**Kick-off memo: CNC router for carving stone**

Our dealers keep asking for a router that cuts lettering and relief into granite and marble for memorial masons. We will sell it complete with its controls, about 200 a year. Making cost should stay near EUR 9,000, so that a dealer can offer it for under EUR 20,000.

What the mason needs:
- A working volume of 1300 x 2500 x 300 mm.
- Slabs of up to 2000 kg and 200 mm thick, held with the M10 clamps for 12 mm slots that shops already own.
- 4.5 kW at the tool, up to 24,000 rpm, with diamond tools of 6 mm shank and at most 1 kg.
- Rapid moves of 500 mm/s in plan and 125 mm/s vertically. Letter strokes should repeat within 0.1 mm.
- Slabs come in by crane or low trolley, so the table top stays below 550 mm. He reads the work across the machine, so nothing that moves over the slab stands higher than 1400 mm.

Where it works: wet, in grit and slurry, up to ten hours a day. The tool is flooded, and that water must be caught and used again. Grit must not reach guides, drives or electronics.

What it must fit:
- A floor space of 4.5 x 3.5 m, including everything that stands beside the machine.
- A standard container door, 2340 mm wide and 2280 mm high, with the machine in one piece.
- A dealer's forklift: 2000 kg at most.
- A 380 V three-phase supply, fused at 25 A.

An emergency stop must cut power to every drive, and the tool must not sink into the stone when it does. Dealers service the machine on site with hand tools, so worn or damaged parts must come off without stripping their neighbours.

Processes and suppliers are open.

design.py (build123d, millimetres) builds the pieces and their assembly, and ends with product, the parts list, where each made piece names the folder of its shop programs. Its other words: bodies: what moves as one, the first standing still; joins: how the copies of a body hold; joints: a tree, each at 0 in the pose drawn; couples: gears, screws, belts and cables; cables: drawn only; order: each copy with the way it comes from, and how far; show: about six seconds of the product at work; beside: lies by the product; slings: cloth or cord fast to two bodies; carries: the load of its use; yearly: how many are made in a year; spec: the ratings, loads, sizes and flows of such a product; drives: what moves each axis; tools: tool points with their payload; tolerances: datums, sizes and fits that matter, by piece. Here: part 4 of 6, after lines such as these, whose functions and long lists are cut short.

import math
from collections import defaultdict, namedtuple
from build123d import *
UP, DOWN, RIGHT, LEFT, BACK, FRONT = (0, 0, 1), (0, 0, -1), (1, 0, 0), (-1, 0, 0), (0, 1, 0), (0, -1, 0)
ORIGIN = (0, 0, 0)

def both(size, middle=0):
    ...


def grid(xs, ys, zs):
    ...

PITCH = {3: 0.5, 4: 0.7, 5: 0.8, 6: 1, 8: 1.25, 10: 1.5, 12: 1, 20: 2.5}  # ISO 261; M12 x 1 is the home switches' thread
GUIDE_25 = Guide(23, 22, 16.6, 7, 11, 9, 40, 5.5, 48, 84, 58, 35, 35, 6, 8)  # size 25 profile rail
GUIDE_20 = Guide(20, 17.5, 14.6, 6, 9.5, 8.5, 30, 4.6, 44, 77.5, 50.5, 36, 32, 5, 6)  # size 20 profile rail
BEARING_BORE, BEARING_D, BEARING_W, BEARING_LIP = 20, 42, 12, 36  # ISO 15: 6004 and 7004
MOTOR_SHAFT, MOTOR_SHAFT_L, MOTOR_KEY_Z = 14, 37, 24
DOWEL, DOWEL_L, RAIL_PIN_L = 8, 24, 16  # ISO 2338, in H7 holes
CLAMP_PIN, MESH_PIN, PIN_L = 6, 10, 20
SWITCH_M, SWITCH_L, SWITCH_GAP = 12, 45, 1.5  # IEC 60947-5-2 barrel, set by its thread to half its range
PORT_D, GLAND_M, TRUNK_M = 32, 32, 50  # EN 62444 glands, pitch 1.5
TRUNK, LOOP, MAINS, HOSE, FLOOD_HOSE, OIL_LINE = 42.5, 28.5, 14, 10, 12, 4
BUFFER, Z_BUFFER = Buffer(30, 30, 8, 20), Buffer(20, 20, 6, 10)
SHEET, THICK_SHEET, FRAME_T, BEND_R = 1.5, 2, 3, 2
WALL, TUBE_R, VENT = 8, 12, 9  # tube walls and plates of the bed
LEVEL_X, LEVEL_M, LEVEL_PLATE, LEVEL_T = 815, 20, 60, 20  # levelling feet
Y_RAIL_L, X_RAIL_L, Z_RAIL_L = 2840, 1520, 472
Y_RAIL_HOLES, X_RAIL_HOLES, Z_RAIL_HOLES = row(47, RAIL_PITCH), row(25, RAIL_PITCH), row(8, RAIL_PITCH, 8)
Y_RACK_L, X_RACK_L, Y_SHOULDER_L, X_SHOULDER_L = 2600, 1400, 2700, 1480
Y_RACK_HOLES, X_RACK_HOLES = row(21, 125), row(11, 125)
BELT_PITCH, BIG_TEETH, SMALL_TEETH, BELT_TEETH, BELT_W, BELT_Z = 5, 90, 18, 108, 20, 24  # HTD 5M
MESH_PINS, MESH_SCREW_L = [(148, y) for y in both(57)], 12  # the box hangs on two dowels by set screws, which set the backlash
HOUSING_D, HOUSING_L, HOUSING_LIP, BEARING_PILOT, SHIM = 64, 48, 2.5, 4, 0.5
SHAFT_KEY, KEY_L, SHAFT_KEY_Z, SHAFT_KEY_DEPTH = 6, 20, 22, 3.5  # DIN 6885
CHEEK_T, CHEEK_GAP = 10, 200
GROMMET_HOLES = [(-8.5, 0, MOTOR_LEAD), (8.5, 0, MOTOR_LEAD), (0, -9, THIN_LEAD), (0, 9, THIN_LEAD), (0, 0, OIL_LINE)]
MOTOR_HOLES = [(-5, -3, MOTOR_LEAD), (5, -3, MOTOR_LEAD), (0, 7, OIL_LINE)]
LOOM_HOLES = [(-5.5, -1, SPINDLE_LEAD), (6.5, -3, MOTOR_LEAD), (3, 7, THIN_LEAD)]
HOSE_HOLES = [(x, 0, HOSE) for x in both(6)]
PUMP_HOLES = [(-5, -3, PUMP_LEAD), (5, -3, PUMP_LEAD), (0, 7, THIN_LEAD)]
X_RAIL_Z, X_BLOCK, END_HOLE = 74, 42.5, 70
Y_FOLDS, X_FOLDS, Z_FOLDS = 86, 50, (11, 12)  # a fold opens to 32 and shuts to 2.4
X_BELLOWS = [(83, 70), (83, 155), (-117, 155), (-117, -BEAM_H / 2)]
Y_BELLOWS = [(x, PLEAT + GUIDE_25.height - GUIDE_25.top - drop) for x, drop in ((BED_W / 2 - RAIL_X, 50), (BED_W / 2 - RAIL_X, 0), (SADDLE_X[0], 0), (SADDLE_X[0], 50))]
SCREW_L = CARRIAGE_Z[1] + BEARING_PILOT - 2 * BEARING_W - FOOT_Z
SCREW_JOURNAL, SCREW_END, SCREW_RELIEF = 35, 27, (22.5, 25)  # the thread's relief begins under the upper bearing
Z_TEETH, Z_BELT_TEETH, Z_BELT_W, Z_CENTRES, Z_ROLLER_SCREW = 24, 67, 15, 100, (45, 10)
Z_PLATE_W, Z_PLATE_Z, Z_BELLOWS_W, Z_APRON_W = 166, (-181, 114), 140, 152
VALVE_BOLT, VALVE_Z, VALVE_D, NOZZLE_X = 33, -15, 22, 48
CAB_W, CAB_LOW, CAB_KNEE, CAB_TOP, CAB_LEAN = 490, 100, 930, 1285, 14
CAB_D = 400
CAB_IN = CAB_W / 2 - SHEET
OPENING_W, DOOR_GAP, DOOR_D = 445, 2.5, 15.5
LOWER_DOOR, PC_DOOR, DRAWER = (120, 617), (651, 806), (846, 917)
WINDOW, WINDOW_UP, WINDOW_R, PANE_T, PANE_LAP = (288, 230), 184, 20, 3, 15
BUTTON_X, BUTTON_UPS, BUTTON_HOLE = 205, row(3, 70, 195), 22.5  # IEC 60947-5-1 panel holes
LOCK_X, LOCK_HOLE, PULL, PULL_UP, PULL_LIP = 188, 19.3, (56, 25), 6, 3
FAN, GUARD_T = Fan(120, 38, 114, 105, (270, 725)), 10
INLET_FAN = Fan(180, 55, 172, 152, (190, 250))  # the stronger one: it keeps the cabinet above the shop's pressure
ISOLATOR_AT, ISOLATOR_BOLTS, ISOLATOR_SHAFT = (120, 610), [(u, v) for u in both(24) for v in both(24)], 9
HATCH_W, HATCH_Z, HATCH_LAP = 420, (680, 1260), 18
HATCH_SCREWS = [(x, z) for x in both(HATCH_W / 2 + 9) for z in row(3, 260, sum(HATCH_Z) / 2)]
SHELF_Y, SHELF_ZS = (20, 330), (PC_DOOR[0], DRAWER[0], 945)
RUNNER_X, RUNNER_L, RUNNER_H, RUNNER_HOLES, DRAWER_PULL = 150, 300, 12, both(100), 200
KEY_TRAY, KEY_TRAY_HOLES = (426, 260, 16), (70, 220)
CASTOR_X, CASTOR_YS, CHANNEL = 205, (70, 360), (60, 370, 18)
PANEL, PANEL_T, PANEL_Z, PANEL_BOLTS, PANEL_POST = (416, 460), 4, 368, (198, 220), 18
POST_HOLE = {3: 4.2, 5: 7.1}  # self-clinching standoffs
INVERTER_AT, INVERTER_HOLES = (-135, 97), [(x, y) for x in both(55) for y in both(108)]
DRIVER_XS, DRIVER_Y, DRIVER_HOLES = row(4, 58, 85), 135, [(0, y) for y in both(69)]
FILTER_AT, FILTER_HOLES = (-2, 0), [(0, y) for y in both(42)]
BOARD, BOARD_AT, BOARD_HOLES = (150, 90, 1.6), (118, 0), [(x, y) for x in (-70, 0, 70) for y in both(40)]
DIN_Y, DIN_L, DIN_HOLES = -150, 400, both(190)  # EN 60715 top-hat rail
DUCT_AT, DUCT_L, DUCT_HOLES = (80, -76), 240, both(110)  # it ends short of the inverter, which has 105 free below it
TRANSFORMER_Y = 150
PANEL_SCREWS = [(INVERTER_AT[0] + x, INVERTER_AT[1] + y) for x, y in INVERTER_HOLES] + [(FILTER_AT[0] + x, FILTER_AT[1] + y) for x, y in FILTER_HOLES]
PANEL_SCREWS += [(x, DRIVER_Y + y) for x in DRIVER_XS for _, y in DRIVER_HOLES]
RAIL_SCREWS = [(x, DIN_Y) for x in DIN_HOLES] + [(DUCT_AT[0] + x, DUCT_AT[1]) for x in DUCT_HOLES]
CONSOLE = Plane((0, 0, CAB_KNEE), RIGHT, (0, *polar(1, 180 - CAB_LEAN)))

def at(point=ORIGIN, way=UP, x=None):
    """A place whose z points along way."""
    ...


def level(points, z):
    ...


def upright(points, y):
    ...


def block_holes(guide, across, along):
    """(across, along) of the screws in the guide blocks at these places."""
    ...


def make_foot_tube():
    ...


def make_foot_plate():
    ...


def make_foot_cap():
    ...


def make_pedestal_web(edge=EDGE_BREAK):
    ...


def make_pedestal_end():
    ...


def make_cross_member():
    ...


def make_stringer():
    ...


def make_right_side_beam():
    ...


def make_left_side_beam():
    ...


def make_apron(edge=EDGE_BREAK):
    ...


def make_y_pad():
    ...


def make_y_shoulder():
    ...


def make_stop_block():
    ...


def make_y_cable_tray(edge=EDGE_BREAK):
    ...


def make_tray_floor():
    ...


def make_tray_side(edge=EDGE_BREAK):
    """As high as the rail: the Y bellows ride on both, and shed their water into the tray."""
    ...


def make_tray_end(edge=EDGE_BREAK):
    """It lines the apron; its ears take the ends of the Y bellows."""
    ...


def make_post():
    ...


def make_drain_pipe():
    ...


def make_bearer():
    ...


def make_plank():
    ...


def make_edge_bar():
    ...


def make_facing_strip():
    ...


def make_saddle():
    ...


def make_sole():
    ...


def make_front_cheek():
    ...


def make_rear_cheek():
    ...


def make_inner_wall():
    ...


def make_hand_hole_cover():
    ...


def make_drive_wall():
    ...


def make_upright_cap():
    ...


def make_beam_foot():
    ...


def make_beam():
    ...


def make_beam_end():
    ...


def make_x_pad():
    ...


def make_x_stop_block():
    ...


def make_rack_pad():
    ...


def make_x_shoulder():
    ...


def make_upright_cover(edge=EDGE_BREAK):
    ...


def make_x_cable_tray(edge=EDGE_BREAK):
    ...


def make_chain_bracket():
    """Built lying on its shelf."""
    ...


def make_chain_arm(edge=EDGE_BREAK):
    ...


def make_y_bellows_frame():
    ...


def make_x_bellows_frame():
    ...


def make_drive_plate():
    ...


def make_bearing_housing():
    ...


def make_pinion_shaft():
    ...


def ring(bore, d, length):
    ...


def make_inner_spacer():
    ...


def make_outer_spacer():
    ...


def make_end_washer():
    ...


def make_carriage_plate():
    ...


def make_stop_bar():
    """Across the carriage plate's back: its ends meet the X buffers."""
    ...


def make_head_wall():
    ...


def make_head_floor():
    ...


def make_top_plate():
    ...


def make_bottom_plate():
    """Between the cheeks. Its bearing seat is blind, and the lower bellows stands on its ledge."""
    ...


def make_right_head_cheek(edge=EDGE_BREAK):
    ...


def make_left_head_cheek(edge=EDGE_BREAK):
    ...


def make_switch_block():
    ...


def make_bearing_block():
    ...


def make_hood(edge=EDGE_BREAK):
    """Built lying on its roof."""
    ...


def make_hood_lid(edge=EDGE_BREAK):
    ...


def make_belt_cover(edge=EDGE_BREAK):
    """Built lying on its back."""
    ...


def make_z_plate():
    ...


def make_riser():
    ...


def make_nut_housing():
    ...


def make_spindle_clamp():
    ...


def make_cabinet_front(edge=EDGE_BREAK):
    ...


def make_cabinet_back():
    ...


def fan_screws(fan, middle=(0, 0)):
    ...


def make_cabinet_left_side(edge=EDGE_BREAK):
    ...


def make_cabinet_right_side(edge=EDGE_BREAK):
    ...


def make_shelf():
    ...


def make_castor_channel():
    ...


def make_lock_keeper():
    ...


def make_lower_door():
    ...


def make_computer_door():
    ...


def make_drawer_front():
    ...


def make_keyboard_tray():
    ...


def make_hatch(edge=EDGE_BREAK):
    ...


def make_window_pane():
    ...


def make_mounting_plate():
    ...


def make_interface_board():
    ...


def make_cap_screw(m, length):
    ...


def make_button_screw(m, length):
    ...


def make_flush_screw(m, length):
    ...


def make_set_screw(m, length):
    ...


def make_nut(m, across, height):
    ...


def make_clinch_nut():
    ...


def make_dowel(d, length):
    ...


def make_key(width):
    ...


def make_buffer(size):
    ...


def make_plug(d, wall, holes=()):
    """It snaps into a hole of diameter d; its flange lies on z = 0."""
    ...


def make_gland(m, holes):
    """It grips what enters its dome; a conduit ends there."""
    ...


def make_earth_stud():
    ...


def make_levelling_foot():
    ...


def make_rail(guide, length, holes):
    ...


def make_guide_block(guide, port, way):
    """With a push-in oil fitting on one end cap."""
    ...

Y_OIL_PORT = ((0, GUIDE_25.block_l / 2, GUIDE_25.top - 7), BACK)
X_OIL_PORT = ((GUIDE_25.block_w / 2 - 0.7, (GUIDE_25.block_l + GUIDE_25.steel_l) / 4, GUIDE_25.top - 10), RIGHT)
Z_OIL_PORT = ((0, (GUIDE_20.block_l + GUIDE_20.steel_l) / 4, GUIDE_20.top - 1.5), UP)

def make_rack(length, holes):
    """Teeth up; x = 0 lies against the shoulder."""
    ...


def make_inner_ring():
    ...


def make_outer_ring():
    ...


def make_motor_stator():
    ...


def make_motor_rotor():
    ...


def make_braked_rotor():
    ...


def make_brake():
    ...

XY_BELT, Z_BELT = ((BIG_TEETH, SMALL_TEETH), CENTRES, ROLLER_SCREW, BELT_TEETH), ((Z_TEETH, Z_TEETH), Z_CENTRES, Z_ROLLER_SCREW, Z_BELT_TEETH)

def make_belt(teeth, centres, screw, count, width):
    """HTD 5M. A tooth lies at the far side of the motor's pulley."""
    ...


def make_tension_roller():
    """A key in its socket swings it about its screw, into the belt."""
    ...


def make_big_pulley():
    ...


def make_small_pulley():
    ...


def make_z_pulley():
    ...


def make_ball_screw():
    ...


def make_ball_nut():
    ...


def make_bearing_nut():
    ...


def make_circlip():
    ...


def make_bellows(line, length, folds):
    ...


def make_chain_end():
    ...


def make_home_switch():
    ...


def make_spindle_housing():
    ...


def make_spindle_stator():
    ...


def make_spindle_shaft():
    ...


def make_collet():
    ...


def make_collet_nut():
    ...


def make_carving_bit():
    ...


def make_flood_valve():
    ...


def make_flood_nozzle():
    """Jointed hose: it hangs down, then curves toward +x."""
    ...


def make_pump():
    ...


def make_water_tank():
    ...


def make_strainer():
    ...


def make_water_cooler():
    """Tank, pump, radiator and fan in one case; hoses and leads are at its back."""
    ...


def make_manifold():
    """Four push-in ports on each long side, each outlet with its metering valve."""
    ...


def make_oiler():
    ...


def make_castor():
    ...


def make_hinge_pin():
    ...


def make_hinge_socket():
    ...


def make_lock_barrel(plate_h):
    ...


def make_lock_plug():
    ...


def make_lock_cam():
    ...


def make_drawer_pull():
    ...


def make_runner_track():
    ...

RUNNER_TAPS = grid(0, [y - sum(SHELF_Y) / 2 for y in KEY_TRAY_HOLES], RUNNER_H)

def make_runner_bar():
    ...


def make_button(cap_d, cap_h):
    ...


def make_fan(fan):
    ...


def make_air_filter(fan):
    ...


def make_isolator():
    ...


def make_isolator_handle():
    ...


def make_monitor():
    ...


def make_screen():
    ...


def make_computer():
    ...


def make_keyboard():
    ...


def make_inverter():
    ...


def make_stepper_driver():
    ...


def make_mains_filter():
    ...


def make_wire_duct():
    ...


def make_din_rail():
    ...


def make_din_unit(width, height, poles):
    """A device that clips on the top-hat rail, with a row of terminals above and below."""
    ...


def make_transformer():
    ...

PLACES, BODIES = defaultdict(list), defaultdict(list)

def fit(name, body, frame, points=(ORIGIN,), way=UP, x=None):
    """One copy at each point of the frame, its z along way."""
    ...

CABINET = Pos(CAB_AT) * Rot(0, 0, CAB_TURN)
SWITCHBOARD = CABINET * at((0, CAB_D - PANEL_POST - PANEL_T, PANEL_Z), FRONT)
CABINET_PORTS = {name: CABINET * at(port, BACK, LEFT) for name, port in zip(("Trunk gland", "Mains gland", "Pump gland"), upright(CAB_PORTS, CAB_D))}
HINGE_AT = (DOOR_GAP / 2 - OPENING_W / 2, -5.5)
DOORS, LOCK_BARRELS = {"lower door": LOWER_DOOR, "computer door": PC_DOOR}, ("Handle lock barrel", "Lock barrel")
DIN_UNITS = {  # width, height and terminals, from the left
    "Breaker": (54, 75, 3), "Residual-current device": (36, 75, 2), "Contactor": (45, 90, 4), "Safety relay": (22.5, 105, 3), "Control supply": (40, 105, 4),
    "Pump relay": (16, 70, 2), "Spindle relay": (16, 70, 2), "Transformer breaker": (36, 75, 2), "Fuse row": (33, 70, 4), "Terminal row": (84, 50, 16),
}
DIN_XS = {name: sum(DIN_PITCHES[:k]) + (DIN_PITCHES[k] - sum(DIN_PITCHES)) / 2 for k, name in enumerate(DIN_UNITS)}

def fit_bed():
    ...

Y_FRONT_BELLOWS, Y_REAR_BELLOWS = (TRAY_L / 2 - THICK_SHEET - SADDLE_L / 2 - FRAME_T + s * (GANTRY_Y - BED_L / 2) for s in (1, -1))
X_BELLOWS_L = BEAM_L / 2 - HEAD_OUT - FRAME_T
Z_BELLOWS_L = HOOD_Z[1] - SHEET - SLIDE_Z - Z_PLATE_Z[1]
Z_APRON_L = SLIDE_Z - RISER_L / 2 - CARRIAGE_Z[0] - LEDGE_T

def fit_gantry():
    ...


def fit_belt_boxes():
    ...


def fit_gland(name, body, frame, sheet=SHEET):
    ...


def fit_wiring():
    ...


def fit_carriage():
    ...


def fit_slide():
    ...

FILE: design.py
def fit_cabinet():
    floor, middle = CAB_LOW + SHEET, sum(SHELF_Y) / 2
    fit("Cabinet back", "bed", CABINET)
    fit("Cabinet front", "bed", CABINET)
    fit("Cabinet left side", "bed", CABINET, [(-CAB_W / 2, 0, 0)])
    fit("Cabinet right side", "bed", CABINET, [(CAB_IN, 0, 0)])
    fit("Shelf", "bed", CABINET, grid(0, middle, SHELF_ZS), DOWN)
    fit("Castor channel", "bed", CABINET, grid(both(CASTOR_X), CAB_D / 2, floor))
    fit("Castor", "bed", CABINET, grid(both(CASTOR_X), CASTOR_YS, 0), UP, (1, 1, 0))
    fit("Castor nut", "bed", CABINET, grid(both(CASTOR_X), CASTOR_YS, floor + THICK_SHEET))
    fit("Hatch", "bed", CABINET, [(0, CAB_D, sum(HATCH_Z) / 2)])
    fit("Hatch nut", "bed", CABINET, upright(HATCH_SCREWS, CAB_D - SHEET), FRONT)
    fit("Hatch screw", "bed", CABINET, upright(HATCH_SCREWS, CAB_D + SHEET), BACK)
    for name, port in CABINET_PORTS.items():
        fit_gland(name, "bed", port)
    console = CABINET * CONSOLE.location
    fit("Window pane", "bed", console, [(0, WINDOW_UP, -SHEET - PANE_T)])
    for name, up in zip(("Emergency stop", "Start button", "Stop button"), BUTTON_UPS):
        fit(name, "bed", console, [(BUTTON_X, up, 0)])
        fit("Button ring", "bed", console, [(BUTTON_X, up, -SHEET)], DOWN)
    for name, fan, way, along in (("Outlet", FAN, RIGHT, BACK), ("Inlet", INLET_FAN, LEFT, FRONT)):
        wall = CABINET * at((way[0] * CAB_W / 2, *fan.at), way, along)
        fit(f"{name} fan", "bed", wall, [(0, 0, -SHEET)], DOWN)
        fit(f"{name} filter", "bed", wall)
        fit("Fan screw", "bed", wall, level(fan_screws(fan), GUARD_T))
    wall = CABINET * at((-CAB_W / 2, *ISOLATOR_AT), LEFT, FRONT)
    fit("Isolator", "bed", wall, [(0, 0, -SHEET)], DOWN)
    fit("Isolator handle", "bed", wall)
    fit("Isolator screw", "bed", wall, level(ISOLATOR_BOLTS, GUARD_T))
    for name in ("Monitor", "Screen"):
        fit(name, "bed", CABINET, [(0, 125, SHELF_ZS[2])])
    fit("Computer", "bed", CABINET, [(0, middle, SHELF_ZS[0])])
    for (body, opening), barrel in zip(DOORS.items(), LOCK_BARRELS):
        leaf = CABINET * Pos(0, 0, sum(opening) / 2)
        hinges = grid(*HINGE_AT, both((opening[1] - opening[0]) / 2 - 40))
        fit(body.capitalize(), body, leaf, way=BACK)
        fit("Hinge pin", "bed", leaf, hinges)
        fit("Hinge socket", body, leaf, hinges)
        fit("Lock keeper", "bed", leaf, [(CAB_IN, DOOR_D, 0)])
        fit(barrel, body, leaf, [(LOCK_X, 0, 0)], FRONT)
        fit("Lock ring", body, leaf, [(LOCK_X, SHEET, 0)], BACK)
        fit("Lock plug", f"{body} lock", leaf, [(LOCK_X, 0, 0)], FRONT)
        fit("Lock cam", f"{body} lock", leaf, [(LOCK_X, DOOR_D + THICK_SHEET, 0)], FRONT)
    for x in both(RUNNER_X):
        runner = CABINET * Pos(x, middle, SHELF_ZS[1])
        fit("Runner track", "bed", runner)
        fit("Track screw", "bed", runner, grid(0, RUNNER_HOLES, -SHEET), DOWN)
        fit("Runner bar", "drawer", runner)
        fit("Drawer screw", "drawer", runner * Pos(0, 0, SHEET), RUNNER_TAPS)
    tray = CABINET * Pos(0, SHEET + KEY_TRAY[1] / 2, SHELF_ZS[1] + RUNNER_H)
    fit("Keyboard tray", "drawer", tray)
    fit("Keyboard", "drawer", tray, [(0, 13, SHEET)])
    fit("Drawer front", "drawer", CABINET, [(0, 0, sum(DRAWER) / 2)], BACK)
    fit("Drawer pull", "drawer", CABINET, [(0, 0, sum(DRAWER) / 2 + PULL_UP)], FRONT)
    fit("Transformer", "bed", CABINET, [(0, TRANSFORMER_Y, floor)])
    fit("Transformer screw", "bed", CABINET, [(0, TRANSFORMER_Y, CAB_LOW)], DOWN)
    fit("Transformer nut", "bed", CABINET, [(0, TRANSFORMER_Y, floor + 85)])
    corners = grid(both(PANEL_BOLTS[0]), both(PANEL_BOLTS[1]), 0)
    fit("Mounting plate", "bed", SWITCHBOARD)
    fit("Plate standoff", "bed", SWITCHBOARD * Pos(0, 0, -PANEL_T - PANEL_POST), corners)
    fit("Mounting plate screw", "bed", SWITCHBOARD, corners)
    fit("Inverter", "bed", SWITCHBOARD, [(*INVERTER_AT, 0)])
    fit("Stepper driver", "bed", SWITCHBOARD, grid(DRIVER_XS, DRIVER_Y, 0))
    fit("Mains filter", "bed", SWITCHBOARD, [(*FILTER_AT, 0)])
    fit("Wire duct", "bed", SWITCHBOARD, [(*DUCT_AT, 0)])
    fit("Top-hat rail", "bed", SWITCHBOARD, [(0, DIN_Y, 0)])
    fit("Panel screw", "bed", SWITCHBOARD, level(PANEL_SCREWS, 4) + level(RAIL_SCREWS, 1))
    for name, x in DIN_XS.items():
        fit(name, "bed", SWITCHBOARD, [(x, DIN_Y, 0)])
    board = SWITCHBOARD * Pos(*BOARD_AT, 10 - PANEL_T)
    fit("Interface board", "bed", board)
    fit("Board standoff", "bed", board, level(BOARD_HOLES, -10))
    fit("Board screw", "bed", board, level(BOARD_HOLES, BOARD[2]))


for fit_unit in (fit_bed, fit_gantry, fit_belt_boxes, fit_carriage, fit_slide, fit_cabinet, fit_wiring):
    fit_unit()


def placed(name, piece):
    return [place * piece for place in PLACES[name]]


if __name__ == "__main__":
    assembly = Compound(children=[
        *placed("Foot tube", make_foot_tube()),  # Foot tube
        *placed("Foot plate", make_foot_plate()),  # Foot plate
        *placed("Foot cap", make_foot_cap()),  # Foot cap
        *placed("Pedestal web", make_pedestal_web()),  # Pedestal web
        *placed("Pedestal end", make_pedestal_end()),  # Pedestal end
        *placed("Cross member", make_cross_member()),  # Cross member
        *placed("Stringer", make_stringer()),  # Stringer
        *placed("Right side beam", make_right_side_beam()),  # Right side beam
        *placed("Left side beam", make_left_side_beam()),  # Left side beam
        *placed("Apron", make_apron()),  # Apron
        *placed("Y pad", make_y_pad()),  # Y pad
        *placed("Y shoulder", make_y_shoulder()),  # Y shoulder
        *placed("Stop block", make_stop_block()),  # Stop block
        *placed("Chain bracket", make_chain_bracket()),  # Chain bracket
        *placed("Y cable tray", make_y_cable_tray()),  # Y cable tray
        *placed("Tray floor", make_tray_floor()),  # Tray floor
        *placed("Tray side", make_tray_side()),  # Tray side
        *placed("Tray end", make_tray_end()),  # Tray end
        *placed("Drain pipe", make_drain_pipe()),  # Drain pipe
        *placed("Post", make_post()),  # Post
        *placed("Bearer", make_bearer()),  # Bearer
        *placed("Plank", make_plank()),  # Plank
        *placed("Edge bar", make_edge_bar()),  # Edge bar
        *placed("Facing strip", make_facing_strip()),  # Facing strip
        *placed("Saddle", make_saddle()),  # Saddle
        *placed("Sole", make_sole()),  # Sole
        *placed("Front cheek", make_front_cheek()),  # Front cheek
        *placed("Rear cheek", make_rear_cheek()),  # Rear cheek
        *placed("Inner wall", make_inner_wall()),  # Inner wall
        *placed("Drive wall", make_drive_wall()),  # Drive wall
        *placed("Upright cap", make_upright_cap()),  # Upright cap
        *placed("Beam foot", make_beam_foot()),  # Beam foot
        *placed("Beam", make_beam()),  # Beam
        *placed("Beam end", make_beam_end()),  # Beam end
        *placed("X pad", make_x_pad()),  # X pad
        *placed("Rack pad", make_rack_pad()),  # Rack pad
        *placed("X shoulder", make_x_shoulder()),  # X shoulder
        *placed("X stop block", make_x_stop_block()),  # X stop block
        *placed("Upright cover", make_upright_cover()),  # Upright cover
        *placed("Hand hole cover", make_hand_hole_cover()),  # Hand hole cover
        *placed("X cable tray", make_x_cable_tray()),  # X cable tray
        *placed("Y bellows frame", make_y_bellows_frame()),  # Y bellows frame
        *placed("X bellows frame", make_x_bellows_frame()),  # X bellows frame
        *placed("Drive plate", make_drive_plate()),  # Drive plate
        *placed("Bearing housing", make_bearing_housing()),  # Bearing housing
        *placed("Pinion shaft", make_pinion_shaft()),  # Pinion shaft
        *placed("Inner spacer", make_inner_spacer()),  # Inner spacer
        *placed("Outer spacer", make_outer_spacer()),  # Outer spacer
        *placed("End washer", make_end_washer()),  # End washer
        *placed("Carriage plate", make_carriage_plate()),  # Carriage plate
        *placed("Stop bar", make_stop_bar()),  # Stop bar
        *placed("Head wall", make_head_wall()),  # Head wall
        *placed("Head floor", make_head_floor()),  # Head floor
        *placed("Top plate", make_top_plate()),  # Top plate
        *placed("Bottom plate", make_bottom_plate()),  # Bottom plate
        *placed("Bearing block", make_bearing_block()),  # Bearing block
        *placed("Switch block", make_switch_block()),  # Switch block
        *placed("Riser", make_riser()),  # Riser
        *placed("Nut housing", make_nut_housing()),  # Nut housing
        *placed("Right head cheek", make_right_head_cheek()),  # Right head cheek
        *placed("Left head cheek", make_left_head_cheek()),  # Left head cheek
        *placed("Z plate", make_z_plate()),  # Z plate
        *placed("Spindle clamp", make_spindle_clamp()),  # Spindle clamp
        *placed("Chain arm", make_chain_arm()),  # Chain arm
        *placed("Hood", make_hood()),  # Hood
        *placed("Hood lid", make_hood_lid()),  # Hood lid
        *placed("Belt cover", make_belt_cover()),  # Belt cover
        *placed("Cabinet front", make_cabinet_front()),  # Cabinet front
        *placed("Cabinet back", make_cabinet_back()),  # Cabinet back
        *placed("Cabinet left side", make_cabinet_left_side()),  # Cabinet left side
        *placed("Cabinet right side", make_cabinet_right_side()),  # Cabinet right side
        *placed("Shelf", make_shelf()),  # Shelf
        *placed("Castor channel", make_castor_channel()),  # Castor channel
        *placed("Lock keeper", make_lock_keeper()),  # Lock keeper
        *placed("Lower door", make_lower_door()),  # Lower door
        *placed("Computer door", make_computer_door()),  # Computer door
        *placed("Drawer front", make_drawer_front()),  # Drawer front
        *placed("Keyboard tray", make_keyboard_tray()),  # Keyboard tray
        *placed("Hatch", make_hatch()),  # Hatch
        *placed("Window pane", make_window_pane()),  # Window pane
        *placed("Mounting plate", make_mounting_plate()),  # Mounting plate
        *placed("Interface board", make_interface_board()),  # Interface board
        *placed("Levelling foot", make_levelling_foot()),  # Levelling foot
        *placed("Y rail", make_rail(GUIDE_25, Y_RAIL_L, Y_RAIL_HOLES)),  # Y rail
        *placed("X rail", make_rail(GUIDE_25, X_RAIL_L, X_RAIL_HOLES)),  # X rail
        *placed("Z rail", make_rail(GUIDE_20, Z_RAIL_L, Z_RAIL_HOLES)),  # Z rail

        *placed("Y block", make_guide_block(GUIDE_25, *Y_OIL_PORT)),  # Y block
        *placed("X block", make_guide_block(GUIDE_25, *X_OIL_PORT)),  # X block
        *placed("Z block", make_guide_block(GUIDE_20, *Z_OIL_PORT)),  # Z block
        *placed("Y rack", make_rack(Y_RACK_L, Y_RACK_HOLES)),  # Y rack
        *placed("X rack", make_rack(X_RACK_L, X_RACK_HOLES)),  # X rack
        *placed("Y front bellows", make_bellows(Y_BELLOWS, Y_FRONT_BELLOWS, Y_FOLDS)),  # Y front bellows
        *placed("Y rear bellows", make_bellows(Y_BELLOWS, Y_REAR_BELLOWS, Y_FOLDS)),  # Y rear bellows
        *placed("X bellows", make_bellows(X_BELLOWS, X_BELLOWS_L, X_FOLDS)),  # X bellows
        *placed("Z bellows", make_bellows([(x, 0) for x in both(Z_BELLOWS_W / 2)], Z_BELLOWS_L, Z_FOLDS[0])),  # Z bellows
        *placed("Lower Z bellows", make_bellows([(x, 0) for x in both(Z_APRON_W / 2)], Z_APRON_L, Z_FOLDS[1])),  # Lower Z bellows
        *placed("Motor stator", make_motor_stator()),  # Motor stator
        *placed("Motor rotor", make_motor_rotor()),  # Motor rotor
        *placed("Z motor stator", make_motor_stator()),  # Z motor stator
        *placed("Z motor rotor", make_braked_rotor()),  # Z motor rotor
        *placed("Z brake", make_brake()),  # Z brake
        *placed("Bearing outer ring", make_outer_ring()),  # Bearing outer ring
        *placed("Bearing inner ring", make_inner_ring()),  # Bearing inner ring
        *placed("Shim", ring(30, BEARING_D - 0.1, SHIM)),  # Shim
        *placed("Fixed bearing outer ring", make_outer_ring()),  # Fixed bearing outer ring
        *placed("Fixed bearing inner ring", make_inner_ring()),  # Fixed bearing inner ring
        *placed("Big pulley", make_big_pulley()),  # Big pulley
        *placed("Small pulley", make_small_pulley()),  # Small pulley
        *placed("Z pulley", make_z_pulley()),  # Z pulley
        *placed("Drive belt", make_belt(*XY_BELT, BELT_W)),  # Drive belt
        *placed("Z belt", make_belt(*Z_BELT, Z_BELT_W)),  # Z belt
        *placed("Tension roller", make_tension_roller()),  # Tension roller
        *placed("Shaft key", make_key(SHAFT_KEY)),  # Shaft key
        *placed("Motor key", make_key(5)),  # Motor key
        *placed("Ball screw", make_ball_screw()),  # Ball screw
        *placed("Ball nut", make_ball_nut()),  # Ball nut
        *placed("Bearing nut", make_bearing_nut()),  # Bearing nut
        *placed("Circlip", make_circlip()),  # Circlip
        *placed("Spindle housing", make_spindle_housing()),  # Spindle housing
        *placed("Spindle stator", make_spindle_stator()),  # Spindle stator
        *placed("Spindle shaft", make_spindle_shaft()),  # Spindle shaft
        *placed("Spindle front bearing pair", ring(40, 68, 30)),  # Spindle front bearing pair
        *placed("Spindle rear bearing pair", ring(15, 32, 18)),  # Spindle rear bearing pair
        *placed("Collet", make_collet()),  # Collet
        *placed("Collet nut", make_collet_nut()),  # Collet nut
        *placed("Carving bit", make_carving_bit()),  # Carving bit
        *placed("Flood valve", make_flood_valve()),  # Flood valve
        *placed("Flood nozzle", make_flood_nozzle()),  # Flood nozzle
        *placed("Pump", make_pump()),  # Pump
        *placed("Strainer", make_strainer()),  # Strainer
        *placed("Water tank", make_water_tank()),  # Water tank
        *placed("Water cooler", make_water_cooler()),  # Water cooler
        *placed("Trunk gland", make_gland(TRUNK_M, [(0, 0, TRUNK)])),  # Trunk gland
        *placed("Mains gland", make_gland(GLAND_M, [(0, 0, MAINS)])),  # Mains gland
        *placed("Pump gland", make_gland(GLAND_M, PUMP_HOLES)),  # Pump gland
        *placed("Motor gland", make_gland(GLAND_M, MOTOR_HOLES)),  # Motor gland
        *placed("Loom gland", make_gland(GLAND_M, LOOM_HOLES)),  # Loom gland
        *placed("Hose gland", make_gland(GLAND_M, HOSE_HOLES)),  # Hose gland
        *placed("Loop gland", make_gland(GLAND_M, [(0, 0, LOOP)])),  # Loop gland
        *placed("Gland nut", make_nut(GLAND_M, 40, 6)),  # Gland nut
        *placed("Trunk nut", make_nut(TRUNK_M, 56, 6)),  # Trunk nut
        *placed("Grommet", make_plug(PORT_D, CHEEK_T, GROMMET_HOLES)),  # Grommet
        *placed("Beam plug", make_plug(END_HOLE, WALL)),  # Beam plug
        *placed("Chain end", make_chain_end()),  # Chain end
        *placed("Earth stud", make_earth_stud()),  # Earth stud
        *placed("Earth tag", ring(6.4, 12, 1)),  # Earth tag
        *placed("Earth nut", make_nut(6, 10, 5.2)),  # Earth nut
        *placed("Chain nut", make_nut(5, 8, 4.7)),  # Chain nut
        *placed("Lid nut", make_clinch_nut()),  # Lid nut
        *placed("Oiler", make_oiler()),  # Oiler
        *placed("Oil manifold", make_manifold()),  # Oil manifold
        *placed("Home switch", make_home_switch()),  # Home switch
        *placed("Buffer", make_buffer(BUFFER)),  # Buffer
        *placed("Z buffer", make_buffer(Z_BUFFER)),  # Z buffer
        *placed("Castor", make_castor()),  # Castor
        *placed("Hinge pin", make_hinge_pin()),  # Hinge pin
        *placed("Hinge socket", make_hinge_socket()),  # Hinge socket
        *placed("Handle lock barrel", make_lock_barrel(72)),  # Handle lock barrel
        *placed("Lock barrel", make_lock_barrel(23)),  # Lock barrel
        *placed("Lock ring", make_nut(19, 22, 4)),  # Lock ring
        *placed("Lock plug", make_lock_plug()),  # Lock plug
        *placed("Lock cam", make_lock_cam()),  # Lock cam
        *placed("Runner track", make_runner_track()),  # Runner track
        *placed("Runner bar", make_runner_bar()),  # Runner bar
        *placed("Drawer pull", make_drawer_pull()),  # Drawer pull
        *placed("Emergency stop", make_button(30, 22)),  # Emergency stop
        *placed("Start button", make_button(21, 13)),  # Start button
        *placed("Stop button", make_button(21, 13)),  # Stop button
        *placed("Button ring", make_nut(22, 27, 6)),  # Button ring
        *placed("Outlet fan", make_fan(FAN)),  # Outlet fan
        *placed("Outlet filter", make_air_filter(FAN)),  # Outlet filter
        *placed("Inlet fan", make_fan(INLET_FAN)),  # Inlet fan
        *placed("Inlet filter", make_air_filter(INLET_FAN)),  # Inlet filter
        *placed("Isolator", make_isolator()),  # Isolator
        *placed("Isolator handle", make_isolator_handle()),  # Isolator handle
        *placed("Monitor", make_monitor()),  # Monitor
        *placed("Screen", make_screen()),  # Screen
        *placed("Computer", make_computer()),  # Computer
        *placed("Keyboard", make_keyboard()),  # Keyboard
        *placed("Inverter", make_inverter()),  # Inverter
        *placed("Stepper driver", make_stepper_driver()),  # Stepper driver
        *placed("Mains filter", make_mains_filter()),  # Mains filter
        *placed("Transformer", make_transformer()),  # Transformer
        *placed("Wire duct", make_wire_duct()),  # Wire duct
        *placed("Top-hat rail", make_din_rail()),  # Top-hat rail
        *placed("Breaker", make_din_unit(*DIN_UNITS["Breaker"])),  # Breaker
        *placed("Residual-current device", make_din_unit(*DIN_UNITS["Residual-current device"])),  # Residual-current device
        *placed("Contactor", make_din_unit(*DIN_UNITS["Contactor"])),  # Contactor
        *placed("Safety relay", make_din_unit(*DIN_UNITS["Safety relay"])),  # Safety relay
        *placed("Control supply", make_din_unit(*DIN_UNITS["Control supply"])),  # Control supply
        *placed("Pump relay", make_din_unit(*DIN_UNITS["Pump relay"])),  # Pump relay
        *placed("Spindle relay", make_din_unit(*DIN_UNITS["Spindle relay"])),  # Spindle relay
        *placed("Transformer breaker", make_din_unit(*DIN_UNITS["Transformer breaker"])),  # Transformer breaker
        *placed("Fuse row", make_din_unit(*DIN_UNITS["Fuse row"])),  # Fuse row
        *placed("Terminal row", make_din_unit(*DIN_UNITS["Terminal row"])),  # Terminal row
        *placed("Plank screw", make_cap_screw(6, 16)),  # Plank screw
        *placed("Clamp screw", make_cap_screw(8, 25)),  # Clamp screw
        *placed("Pinch screw", make_cap_screw(8, 50)),  # Pinch screw
        *placed("Valve screw", make_cap_screw(5, 30)),  # Valve screw
        *placed("Z block screw", make_cap_screw(5, 60)),  # Z block screw
        *placed("Nut housing screw", make_cap_screw(6, 25)),  # Nut housing screw
        *placed("Bearer screw", make_flush_screw(8, 80)),  # Bearer screw
        *placed("Y rail screw", make_cap_screw(6, 20)),  # Y rail screw
        *placed("X rail screw", make_cap_screw(6, 20)),  # X rail screw
        *placed("Z rail screw", make_cap_screw(5, 20)),  # Z rail screw
        *placed("Y rack screw", make_cap_screw(6, 20)),  # Y rack screw
        *placed("X rack screw", make_cap_screw(6, 20)),  # X rack screw
        *placed("Y block screw", make_cap_screw(6, 20)),  # Y block screw
        *placed("X block screw", make_cap_screw(6, 20)),  # X block screw
        *placed("Home flag", make_cap_screw(5, 8)),  # Home flag
        *placed("Y tray screw", make_cap_screw(6, 10)),  # Y tray screw
        *placed("X tray screw", make_cap_screw(6, 10)),  # X tray screw
        *placed("Oiler screw", make_cap_screw(5, 12)),  # Oiler screw
        *placed("Sole screw", make_cap_screw(10, 30)),  # Sole screw
        *placed("Beam screw", make_cap_screw(10, 25)),  # Beam screw
        *placed("Drive screw", make_cap_screw(8, 20)),  # Drive screw
        *placed("Housing screw", make_cap_screw(5, 20)),  # Housing screw
        *placed("End screw", make_cap_screw(6, 16)),  # End screw
        *placed("Motor screw", make_cap_screw(5, 18)),  # Motor screw
        *placed("Roller screw", make_cap_screw(6, 35)),  # Roller screw
        *placed("Manifold screw", make_cap_screw(4, 25)),  # Manifold screw
        *placed("Top plate screw", make_cap_screw(6, 25)),  # Top plate screw
        *placed("Stop bar screw", make_cap_screw(8, 30)),  # Stop bar screw
        *placed("Bottom plate screw", make_flush_screw(6, 20)),  # Bottom plate screw
        *placed("Bearing block screw", make_cap_screw(5, 20)),  # Bearing block screw
        *placed("Ball nut screw", make_cap_screw(6, 25)),  # Ball nut screw
        *placed("Transformer screw", make_cap_screw(8, 100)),  # Transformer screw
        *placed("Mounting plate screw", make_cap_screw(5, 12)),  # Mounting plate screw
        *placed("Panel screw", make_cap_screw(4, 8)),  # Panel screw
        *placed("Board screw", make_cap_screw(3, 6)),  # Board screw
        *placed("Cheek screw", make_flush_screw(5, 16)),  # Cheek screw
        *placed("Arm screw", make_flush_screw(5, 20)),  # Arm screw
        *placed("Chain screw", make_flush_screw(5, 12)),  # Chain screw
        *placed("Bracket screw", make_cap_screw(6, 16)),  # Bracket screw
        *placed("Switch block screw", make_cap_screw(5, 35)),  # Switch block screw
        *placed("Upright cover screw", make_button_screw(4, 8)),  # Upright cover screw
        *placed("Hand hole screw", make_button_screw(4, 8)),  # Hand hole screw
        *placed("Y frame screw", make_button_screw(4, 10)),  # Y frame screw
        *placed("X frame screw", make_button_screw(4, 10)),  # X frame screw
        *placed("Hood screw", make_button_screw(4, 8)),  # Hood screw
        *placed("Lid screw", make_button_screw(4, 6)),  # Lid screw
        *placed("Hatch screw", make_button_screw(4, 8)),  # Hatch screw
        *placed("Fan screw", make_button_screw(4, 20)),  # Fan screw
        *placed("Isolator screw", make_button_screw(4, 20)),  # Isolator screw
        *placed("Track screw", make_button_screw(4, 6)),  # Track screw
        *placed("Drawer screw", make_button_screw(4, 6)),  # Drawer screw
        *placed("Pulley set screw", make_set_screw(4, 4)),  # Pulley set screw
        *placed("Mesh screw", make_set_screw(5, MESH_SCREW_L)),  # Mesh screw
        *placed("Sole dowel", make_dowel(DOWEL, DOWEL_L)),  # Sole dowel
        *placed("Beam dowel", make_dowel(DOWEL, DOWEL_L)),  # Beam dowel
        *placed("Top plate dowel", make_dowel(DOWEL, DOWEL_L)),  # Top plate dowel
        *placed("Y rail pin", make_dowel(DOWEL, RAIL_PIN_L)),  # Y rail pin
        *placed("X rail pin", make_dowel(DOWEL, RAIL_PIN_L)),  # X rail pin
        *placed("Z rail pin", make_dowel(DOWEL, RAIL_PIN_L)),  # Z rail pin
        *placed("Hanging pin", make_dowel(DOWEL, RAIL_PIN_L)),  # Hanging pin
        *placed("Mesh pin", make_dowel(MESH_PIN, PIN_L)),  # Mesh pin
        *placed("Clamp pin", make_dowel(CLAMP_PIN, PIN_L)),  # Clamp pin
        *placed("Castor nut", make_nut(10, 16, 8.4)),  # Castor nut
        *placed("Transformer nut", make_nut(8, 13, 6.8)),  # Transformer nut
        *placed("Switch nut", make_nut(12, 18, 6)),  # Switch nut
        *placed("Hatch nut", make_clinch_nut()),  # Hatch nut
        *placed("Plate standoff", ring(5, POST_HOLE[5], PANEL_POST)),  # Plate standoff
        *placed("Board standoff", ring(3, POST_HOLE[3], 10)),  # Board standoff
    ])


# ================================================================ Product
def made(material, finish):
    return {"material": material, "finish": finish}


def bought(name, material, finish, grams=None, **more):
    return {"bought": name, "material": material, "finish": finish, **({"grams": grams} if grams else {}), **more}


def threads(points, way, d, depth, male=False, pitch=None):
    return [{"male": male, "d": d, "pitch": pitch or PITCH[d], "from": list(p), "to": list(Vector(p) - Vector(way) * depth)} for p in points]


S235, DC01, STAINLESS, ALUMINIUM, PROFILE = "mild steel S235", "steel DC01", "stainless steel 304", "aluminium 6061-T6", "aluminium 6063-T6"
BLACK, WHITE = "#121214 paint", "#f6f6fa paint"
Y_GUIDE, X_GUIDE = (f"profile rail and carriage 25, standard, {length} long, 26.5 kN" for length in (Y_RAIL_L, X_RAIL_L))
Z_GUIDE = f"profile rail and carriage 20, standard, {Z_RAIL_L} long, 17.8 kN"
STEPPER = "NEMA 34 stepper motor 86 x 118, keyed shaft 14, 8.5 N m, 6 A, with angle plug"
BRAKED_STEPPER = STEPPER + " and 24 V 4 N m spring-applied brake"
BALL_SCREW = f"ball screw and nut 25 x 10, thread {SCREW_L} long, 29 kN"
MOTOR_SPINDLE = "water-cooled spindle motor 125 mm, 4.5 kW, 380 V, 9 A, 24000 rpm, ER25"
FIXED_BEARING = "angular contact ball bearing 7004 AC 2RS, 20 x 42 x 12"
SEALED_BEARING = "deep groove ball bearing 6004 2RS, 20 x 42 x 12"
ISOLATOR = "main switch, four-pole, 400 V 32 A, with lockable handle and earth terminal"
CAM_LOCK, HINGE = "quarter-turn cam lock 19 x 17, cam 35, keyed alike", "weld-on bullet hinge 10 x 50"
RUNNER = "ball-bearing drawer slide 35 x 300, bottom mount, with hold-in detent"


def guide_block(name, guide, grams):
    return bought(name, "bearing steel", "ground steel", grams, threads=threads(level(block_holes(guide, [0], [0]), guide.top), UP, guide.thread, guide.deep))


def bellows(size):
    return bought(f"pleated way cover bellows {size}, PU-coated fabric, hook-and-loop collars", "fabric", "black fabric")


def pulley(size, z=None, reach=None):
    grub = {"threads": threads([(0, reach, z)], BACK, 4, reach - MOTOR_SHAFT / 2)} if z else {}
    return bought(f"timing pulley HTD 5M, {size}, keyway", "aluminium 6061", "aluminium", **grub)


def button(name, finish):
    return bought(name, "PA6", finish, threads=threads([ORIGIN], UP, 22, 16, True, 1))


def gland(kind, m=GLAND_M):
    return bought(f"cable gland M{m} x 1.5 with strain relief, {kind}", "PA6", "black plastic", threads=threads([ORIGIN], UP, m, 11, True, 1.5))


def gland_nut(m):
    return bought(f"gland lock nut M{m} x 1.5", "PA6", "black plastic", threads=threads([(0, 0, 6)], UP, m, 6, pitch=1.5))


def buffer(size):
    name = f"polyurethane buffer {size.d} x {size.height}, 90 Shore A, on a steel stud M{size.thread} x {size.stud}"
    return bought(name, "TPU", "black rubber", threads=threads([ORIGIN], UP, size.thread, size.stud, True))


def cabinet_fan(name, fan, grams):
    return bought(f"fan {fan.side} x {fan.thick}, {name}, tapped frame", "aluminium", "black paint", grams, threads=threads(level(fan_screws(fan), 0), DOWN, 4, 25))


def lock_barrel(finish):
    return bought(CAM_LOCK, "zinc", finish, threads=threads([ORIGIN], UP, 19, 16, True, 1))


PIECES = {
    "Foot tube": made(S235, BLACK),
    "Foot plate": made(S235, BLACK),
    "Foot cap": made(S235, BLACK),
    "Pedestal web": made(S235, BLACK),
    "Pedestal end": made(S235, BLACK),
    "Cross member": made(S235, BLACK),
    "Stringer": made(S235, BLACK),
    "Right side beam": made(S235, BLACK),
    "Left side beam": made(S235, BLACK),
    "Apron": made(S235, BLACK),
    "Y pad": made(S235, BLACK),
    "Y shoulder": made(S235, BLACK),
    "Stop block": made(S235, BLACK),
    "Chain bracket": made(S235, "zinc steel"),
    "Y cable tray": made(DC01, BLACK),
    "Tray floor": made(STAINLESS, BLACK),
    "Tray side": made(STAINLESS, BLACK),
    "Tray end": made(STAINLESS, BLACK),
    "Drain pipe": made(STAINLESS, BLACK),
    "Post": made(STAINLESS, BLACK),
    "Bearer": made(ALUMINIUM, "aluminium"),
    "Plank": made(PROFILE, BLACK),
    "Edge bar": made(PROFILE, "#c4c9d0 paint"),
    "Facing strip": made("PVC", "#35506e plastic"),
    "Saddle": made(S235, WHITE),
    "Sole": made(S235, WHITE),
    "Front cheek": made(S235, WHITE),
    "Rear cheek": made(S235, WHITE),
    "Inner wall": made(S235, WHITE),
    "Drive wall": made(S235, WHITE),
    "Upright cap": made(S235, WHITE),
    "Beam foot": made(S235, WHITE),
    "Beam": made(S235, WHITE),
    "Beam end": made(S235, WHITE),
    "X pad": made(S235, WHITE),
    "Rack pad": made(S235, WHITE),
    "X shoulder": made(S235, WHITE),
    "X stop block": made(S235, WHITE),
    "Upright cover": made(DC01, WHITE),
    "Hand hole cover": made(DC01, WHITE),
    "X cable tray": made(DC01, WHITE),
    "Y bellows frame": made(DC01, WHITE),
    "X bellows frame": made(DC01, WHITE),
    "Drive plate": made(S235, "zinc steel"),
    "Bearing housing": made(S235, "zinc steel"),
    "Pinion shaft": made("alloy steel 42CrMo4", "blackened steel"),
    "Inner spacer": made("free-cutting steel 11SMnPb30", "blackened steel"),
    "Outer spacer": made("free-cutting steel 11SMnPb30", "blackened steel"),
    "End washer": made("free-cutting steel 11SMnPb30", "blackened steel"),
    "Carriage plate": made(ALUMINIUM, "aluminium"),
    "Stop bar": made(ALUMINIUM, "aluminium"),
    "Head wall": made(ALUMINIUM, "aluminium"),
    "Head floor": made(ALUMINIUM, "aluminium"),
    "Top plate": made(ALUMINIUM, "aluminium"),
    "Bottom plate": made(ALUMINIUM, "aluminium"),
    "Bearing block": made(ALUMINIUM, "aluminium"),
    "Switch block": made(ALUMINIUM, "aluminium"),
    "Riser": made(ALUMINIUM, "aluminium"),
    "Nut housing": made(ALUMINIUM, "aluminium"),
    "Right head cheek": made(ALUMINIUM, WHITE),
    "Left head cheek": made(ALUMINIUM, WHITE),
    "Z plate": made(ALUMINIUM, WHITE),
    "Spindle clamp": made(ALUMINIUM, WHITE),
    "Chain arm": made(ALUMINIUM, WHITE),
    "Hood": made(DC01, WHITE),
    "Hood lid": made(DC01, WHITE),
    "Belt cover": made(DC01, WHITE),
    "Cabinet front": made(DC01, WHITE),
    "Cabinet back": made(DC01, WHITE),
    "Cabinet left side": made(DC01, WHITE),
    "Cabinet right side": made(DC01, WHITE),
    "Shelf": made(DC01, WHITE),
    "Castor channel": made(DC01, WHITE),
    "Lock keeper": made(DC01, WHITE),
    "Lower door": made(DC01, WHITE),
    "Computer door": made(DC01, WHITE),
    "Drawer front": made(DC01, WHITE),
    "Keyboard tray": made(DC01, WHITE),
    "Hatch": made(DC01, WHITE),
    "Window pane": made("acrylic", "clear"),
    "Mounting plate": made("galvanised steel DX51D", "zinc steel"),
    "Interface board": made("FR4", "green plastic"),
    "Levelling foot": bought("machine levelling foot M20 x 50, base 80, 2000 kg", "steel", "blackened steel", threads=threads([(0, 0, 70)], UP, LEVEL_M, 52, True)),
    "Y rail": bought(Y_GUIDE, "bearing steel", "ground steel", 9100),
    "X rail": bought(X_GUIDE, "bearing steel", "ground steel", 4880),
    "Z rail": bought(Z_GUIDE, "bearing steel", "ground steel", 1050),
    "Y block": guide_block(Y_GUIDE, GUIDE_25, 510),
    "X block": guide_block(X_GUIDE, GUIDE_25, 510),
    "Z block": guide_block(Z_GUIDE, GUIDE_20, 300),
    "Y rack": bought(f"helical rack module 1.5, 20 x 20 x {Y_RACK_L}, hardened and ground", "steel C45", "ground steel"),
    "X rack": bought(f"helical rack module 1.5, 20 x 20 x {X_RACK_L}, hardened and ground", "steel C45", "ground steel"),
    "Y front bellows": bellows("134 x 50, open"),
    "Y rear bellows": bellows("134 x 50, shut"),
    "X bellows": bellows("200 x 255"),
    "Z bellows": bellows("140 flat"),
    "Lower Z bellows": bellows("152 flat"),
    "Motor stator": bought(STEPPER, "steel", "black paint", 2700),
    "Motor rotor": bought(STEPPER, "steel", "bright steel", 1100),
    "Z motor stator": bought(BRAKED_STEPPER, "steel", "black paint", 2700),
    "Z motor rotor": bought(BRAKED_STEPPER, "steel", "bright steel", 1200),
    "Z brake": bought(BRAKED_STEPPER, "steel", "zinc steel", 850),
    "Bearing outer ring": bought(SEALED_BEARING, "bearing steel", "ground steel", 45),
    "Bearing inner ring": bought(SEALED_BEARING, "bearing steel", "ground steel", 23),
    "Shim": bought("shim ring 30 x 42 x 0.5 to DIN 988", "steel", "bright steel"),
    "Fixed bearing outer ring": bought(FIXED_BEARING, "bearing steel", "ground steel", 45),
    "Fixed bearing inner ring": bought(FIXED_BEARING, "bearing steel", "ground steel", 23),
    "Big pulley": pulley("90 teeth, 20 mm belt, bore 20"),
    "Small pulley": pulley("18 teeth, 20 mm belt, bore 14", BELT_Z, 11.5),
    "Z pulley": pulley("24 teeth, 15 mm belt, bore 14", 4, 14),
    "Drive belt": bought("timing belt HTD 5M, 20 wide, endless, 540 long, 108 teeth", "rubber", "black rubber", flexible=True),
    "Z belt": bought("timing belt HTD 5M, 15 wide, endless, 335 long, 67 teeth", "rubber", "black rubber", flexible=True),
    "Tension roller": bought("eccentric belt tension roller 32 x 28, throw 5, for M6, with sealed ball bearings", "steel", "zinc steel", 120),
    "Shaft key": bought("round-ended key 6 x 6 x 20 to DIN 6885", "steel C45", "bright steel"),
    "Motor key": bought("round-ended key 5 x 5 x 20 to DIN 6885", "steel C45", "bright steel"),
    "Ball screw": bought(BALL_SCREW, "bearing steel", "bright steel", 1800, threads=threads([(0, 0, SCREW_L + SCREW_JOURNAL)], UP, 20, SCREW_JOURNAL - SCREW_RELIEF[1], True, 1)),
    "Ball nut": bought(BALL_SCREW, "bearing steel", "grey steel", 572),
    "Bearing nut": bought("self-locking slotted bearing nut M20 x 1", "steel", "blackened steel", threads=threads([(0, 0, 10)], UP, 20, 10, pitch=1)),
    "Circlip": bought("shaft circlip DIN 471 20 x 1.2, groove 19 x 1.3", "spring steel", "blackened steel", flexible=True),
    "Spindle housing": bought(MOTOR_SPINDLE, "stainless steel", "stainless steel", 4700),
    "Spindle stator": bought(MOTOR_SPINDLE, "steel", "copper", 3700),
    "Spindle shaft": bought(MOTOR_SPINDLE, "steel", "ground steel", 2650, threads=threads([(0, 0, -47)], UP, 32, 15, True, 1.5)),
    "Spindle front bearing pair": bought(MOTOR_SPINDLE, "bearing steel", "ground steel", 380),
    "Spindle rear bearing pair": bought(MOTOR_SPINDLE, "bearing steel", "ground steel", 60),
    "Collet": bought("spring collet ER25, 6 mm, DIN 6499", "spring steel", "ground steel"),
    "Collet nut": bought("collet nut ER25, M32 x 1.5", "steel", "blackened steel", threads=threads([(0, 0, -49)], UP, 32, 15, pitch=1.5)),
    "Carving bit": bought("diamond-tipped stone carving bit, shank 6, 25 degrees", "steel", "grey steel"),
    "Flood valve": bought("coolant manifold with two taps, push-in inlet 12", "aluminium", "aluminium", threads=threads(grid(both(NOZZLE_X), -VALVE_D / 2, -12), DOWN, 10, 8, pitch=1)),
    "Flood nozzle": bought("jointed coolant hose 200 long with round nozzle, M10 x 1", "acetal (POM)", "#aaa5b0 plastic", threads=threads([(0, 0, 7)], UP, 10, 7, True, 1)),
    "Pump": bought("submersible slurry pump 230 V 250 W, head 8 m, push-in outlet 12", "ABS", "black plastic", 3200),
    "Strainer": bought("slotted strainer basket 168 x 205", "stainless steel", "stainless steel"),
    "Water tank": bought("polypropylene tub 1000 x 500 x 220, 95 l", "PP", "dark grey plastic"),
    "Water cooler": bought("closed water cooler 230 V 100 W, 50 W/K, 9 l, pump 1 bar, with flow and temperature contact", "steel", "light grey paint", 9500),
    "Trunk gland": gland("for conduit 42.5", TRUNK_M),
    "Mains gland": gland("11 to 16 mm"),
    "Pump gland": gland("insert 7, 7 and 4 mm"),
    "Motor gland": gland("insert 8, 8 and 4 mm"),
    "Loom gland": gland("insert 11, 8 and 4 mm"),
    "Hose gland": gland("insert 2 x 10 mm"),
    "Loop gland": gland("for conduit 28.5"),
    "Gland nut": gland_nut(GLAND_M),
    "Trunk nut": gland_nut(TRUNK_M),
    "Grommet": bought("cable grommet for a 32 hole in 10 plate, two leads of 8 and three of 4", "TPE", "black rubber"),
    "Beam plug": bought("snap-in blanking plug for a 70 hole in 8 plate", "TPE", "white plastic"),
    "Chain end": bought("end bracket with tie comb, for drag chain 25 x 77", "PA6", "black plastic"),
    "Earth stud": bought("weld stud M6 x 10, ISO 13918", STAINLESS, "stainless steel", threads=threads([(0, 0, 10)], UP, 6, 9.2, True)),
    "Earth tag": bought("toothed ring terminal for M6", "copper", "tin"),
    "Earth nut": {"bought": "ISO4032 M6"},
    "Chain nut": {"bought": "ISO4032 M5"},
    "Lid nut": {"bought": "CLINCH M4"},
    "Oiler": bought("hand-pumped central oiler 0.35 l", "PA6", "#d8c890 plastic"),
    "Oil manifold": bought("oil manifold, eight push-in ports 4, with metering valves", "aluminium", "aluminium"),
    "Home switch": bought("inductive proximity switch M12 x 1, flush, 3 mm on any metal, 24 V NPN, IP67", "brass", "nickel", 30, threads=threads([(0, 0, SWITCH_L)], UP, SWITCH_M, SWITCH_L, True)),
    "Buffer": buffer(BUFFER),
    "Z buffer": buffer(Z_BUFFER),
    "Castor": bought("swivel castor 75 x 24 with brake, stem M10 x 15, 60 kg", "steel", "dark grey paint", 380, threads=threads([(0, 0, CAB_LOW + 15)], UP, 10, 15, True)),
    "Hinge pin": bought(HINGE, S235, WHITE),
    "Hinge socket": bought(HINGE, S235, WHITE),
    "Handle lock barrel": lock_barrel("dark grey paint"),
    "Lock barrel": lock_barrel("chrome"),
    "Lock ring": bought("panel nut M19 x 1", "steel", "zinc steel", threads=threads([(0, 0, 4)], UP, 19, 4, pitch=1)),
    "Lock plug": bought(CAM_LOCK, "zinc", "chrome"),
    "Lock cam": bought(CAM_LOCK, "steel", "zinc steel"),
    "Runner track": bought(RUNNER, "steel", "zinc steel", 220, threads=threads(grid(0, RUNNER_HOLES, 0), DOWN, 4, 5)),
    "Runner bar": bought(RUNNER, "steel", "zinc steel", 130, threads=threads(RUNNER_TAPS, UP, 4, 6)),
    "Drawer pull": bought("snap-in recessed pull 64 x 33, with finger lip", "ABS", "light grey plastic"),
    "Emergency stop": button("emergency stop button 22 mm, 2 NC, 24 V 3 A", "#a01818 plastic"),
    "Start button": button("push button 22 mm, 1 NO, 24 V 3 A", "#3d5a28 plastic"),
    "Stop button": button("push button 22 mm, 1 NC, 24 V 3 A", "#a01818 plastic"),
    "Button ring": bought("panel nut M22 x 1", "PA6", "black plastic", threads=threads([(0, 0, 6)], UP, 22, 6, pitch=1)),
    "Outlet fan": cabinet_fan("24 V 12 W, 220 m3/h", FAN, 380),
    "Outlet filter": bought("louvred fan filter 120, with G3 mat, IP54", "ABS", "black plastic"),
    "Inlet fan": cabinet_fan("24 V 30 W, 550 m3/h", INLET_FAN, 900),
    "Inlet filter": bought("louvred fan filter 180, with G3 mat, IP54", "ABS", "light grey plastic"),
    "Isolator": bought(ISOLATOR, "PA6 V0", "dark grey plastic", 220, threads=threads(level(ISOLATOR_BOLTS, 0), DOWN, 4, 12)),
    "Isolator handle": bought(ISOLATOR, "PA6 V0", "#a01818 plastic", 60),
    "Monitor": bought("LCD monitor 15 inch, 230 V 20 W", "ABS", "black plastic", 2800),
    "Screen": bought("LCD monitor 15 inch, 230 V 20 W", "glass", "#7fa6d8 plastic"),
    "Computer": bought("desktop computer with PCI motion card, 230 V 250 W", "steel", "dark grey paint", 6000),
    "Keyboard": bought("compact USB keyboard", "ABS", "black plastic", 500),
    "Inverter": bought("spindle inverter 380 V 5.5 kW 13 A, with its own fan, 0-10 V speed input and fault contact", "PC-ABS V0", "dark grey plastic", 3400),
    "Stepper driver": bought("stepper driver 80 V AC 7.2 A, with alarm output", "aluminium", "black paint", 600),
    "Mains filter": bought("three-phase mains filter 440 V 30 A", "steel", "zinc steel", 650),
    "Transformer": bought("toroidal transformer 380 V to 60 V, 1500 VA, potted centre", "steel", "#c8b070 plastic", 10500),
    "Wire duct": bought("slotted wire duct 32 x 45", "PVC", "grey plastic"),
    "Top-hat rail": bought("top-hat rail EN 60715 35 x 7.5", "steel", "zinc steel"),
    "Breaker": bought("three-pole circuit breaker 400 V 25 A", "PA6 V0", "white plastic"),
    "Residual-current device": bought("residual-current breaker 230 V 10 A 30 mA", "PA6 V0", "white plastic"),
    "Contactor": bought("contactor 400 V 25 A, coil 24 V", "PA6 V0", "light grey plastic"),
    "Safety relay": bought("safety relay 24 V, 3 NO", "PA6 V0", "yellow plastic"),
    "Control supply": bought("rail power supply 230 V to 24 V 5 A", "PA6 V0", "#2a7a9a plastic"),
    "Pump relay": bought("relay with socket 230 V 8 A, coil 24 V", "PA6 V0", "blue plastic"),
    "Spindle relay": bought("relay with socket 230 V 8 A, coil 24 V", "PA6 V0", "blue plastic"),
    "Transformer breaker": bought("two-pole circuit breaker 400 V 6 A, curve D", "PA6 V0", "white plastic"),
    "Fuse row": bought("row of four fuse terminals with 6.3 A slow fuses, 250 V", "PA6 V0", "grey plastic"),
    "Terminal row": bought("row of 16 two-level rail terminals 4 mm2, 32 A", "PA6 V0", "grey plastic"),
    "Plank screw": {"bought": "ISO4762 M6x16", "material": STAINLESS, "finish": "stainless steel"},
    "Clamp screw": {"bought": "ISO4762 M8x25", "material": STAINLESS, "finish": "stainless steel"},
    "Pinch screw": {"bought": "ISO4762 M8x50", "material": STAINLESS, "finish": "stainless steel"},
    "Valve screw": {"bought": "ISO4762 M5x30", "material": STAINLESS, "finish": "stainless steel"},
    "Z block screw": {"bought": "ISO4762 M5x60", "material": STAINLESS, "finish": "stainless steel"},
    "Nut housing screw": {"bought": "ISO4762 M6x25", "material": STAINLESS, "finish": "stainless steel"},
    "Bearer screw": {"bought": "ISO10642 M8x80", "material": STAINLESS, "finish": "stainless steel"},
    "Y rail screw": {"bought": "ISO4762 M6x20"},
    "X rail screw": {"bought": "ISO4762 M6x20"},
    "Z rail screw": {"bought": "ISO4762 M5x20"},
    "Y rack screw": {"bought": "ISO4762 M6x20"},
    "X rack screw": {"bought": "ISO4762 M6x20"},
    "Y block screw": {"bought": "ISO4762 M6x20"},
    "X block screw": {"bought": "ISO4762 M6x20"},
    "Home flag": {"bought": "ISO4762 M5x8"},
    "Y tray screw": {"bought": "ISO4762 M6x10"},
    "X tray screw": {"bought": "ISO4762 M6x10"},
    "Oiler screw": {"bought": "ISO4762 M5x12"},
    "Sole screw": {"bought": "ISO4762 M10x30"},
    "Beam screw": {"bought": "ISO4762 M10x25"},
    "Drive screw": {"bought": "ISO4762 M8x20"},
    "Housing screw": {"bought": "ISO4762 M5x20"},
    "End screw": {"bought": "ISO4762 M6x16"},
    "Motor screw": {"bought": "ISO4762 M5x18"},
    "Roller screw": {"bought": "ISO4762 M6x35"},
    "Manifold screw": {"bought": "ISO4762 M4x25"},
    "Top plate screw": {"bought": "ISO4762 M6x25"},
    "Stop bar screw": {"bought": "ISO4762 M8x30"},
    "Bottom plate screw": {"bought": "ISO10642 M6x20", "material": STAINLESS, "finish": "stainless steel"},
    "Bearing block screw": {"bought": "ISO4762 M5x20"},
    "Ball nut screw": {"bought": "ISO4762 M6x25"},
    "Transformer screw": {"bought": "ISO4762 M8x100"},
    "Mounting plate screw": {"bought": "ISO4762 M5x12"},
    "Panel screw": {"bought": "ISO4762 M4x8"},
    "Board screw": {"bought": "ISO4762 M3x6"},
    "Cheek screw": {"bought": "ISO10642 M5x16"},
    "Arm screw": {"bought": "ISO10642 M5x20"},
    "Chain screw": {"bought": "ISO10642 M5x12"},
    "Bracket screw": {"bought": "ISO4762 M6x16"},
    "Switch block screw": {"bought": "ISO4762 M5x35"},
    "Upright cover screw": {"bought": "ISO7380 M4x8", "material": STAINLESS, "finish": "stainless steel"},
    "Hand hole screw": {"bought": "ISO7380 M4x8", "material": STAINLESS, "finish": "stainless steel"},
    "Y frame screw": {"bought": "ISO7380 M4x10", "material": STAINLESS, "finish": "stainless steel"},
    "X frame screw": {"bought": "ISO7380 M4x10", "material": STAINLESS, "finish": "stainless steel"},
    "Hood screw": {"bought": "ISO7380 M4x8", "material": STAINLESS, "finish": "stainless steel"},
    "Lid screw": {"bought": "ISO7380 M4x6", "material": STAINLESS, "finish": "stainless steel"},
    "Hatch screw": {"bought": "ISO7380 M4x8"},
    "Fan screw": {"bought": "ISO7380 M4x20"},
    "Isolator screw": {"bought": "ISO7380 M4x20"},
    "Track screw": {"bought": "ISO7380 M4x6"},
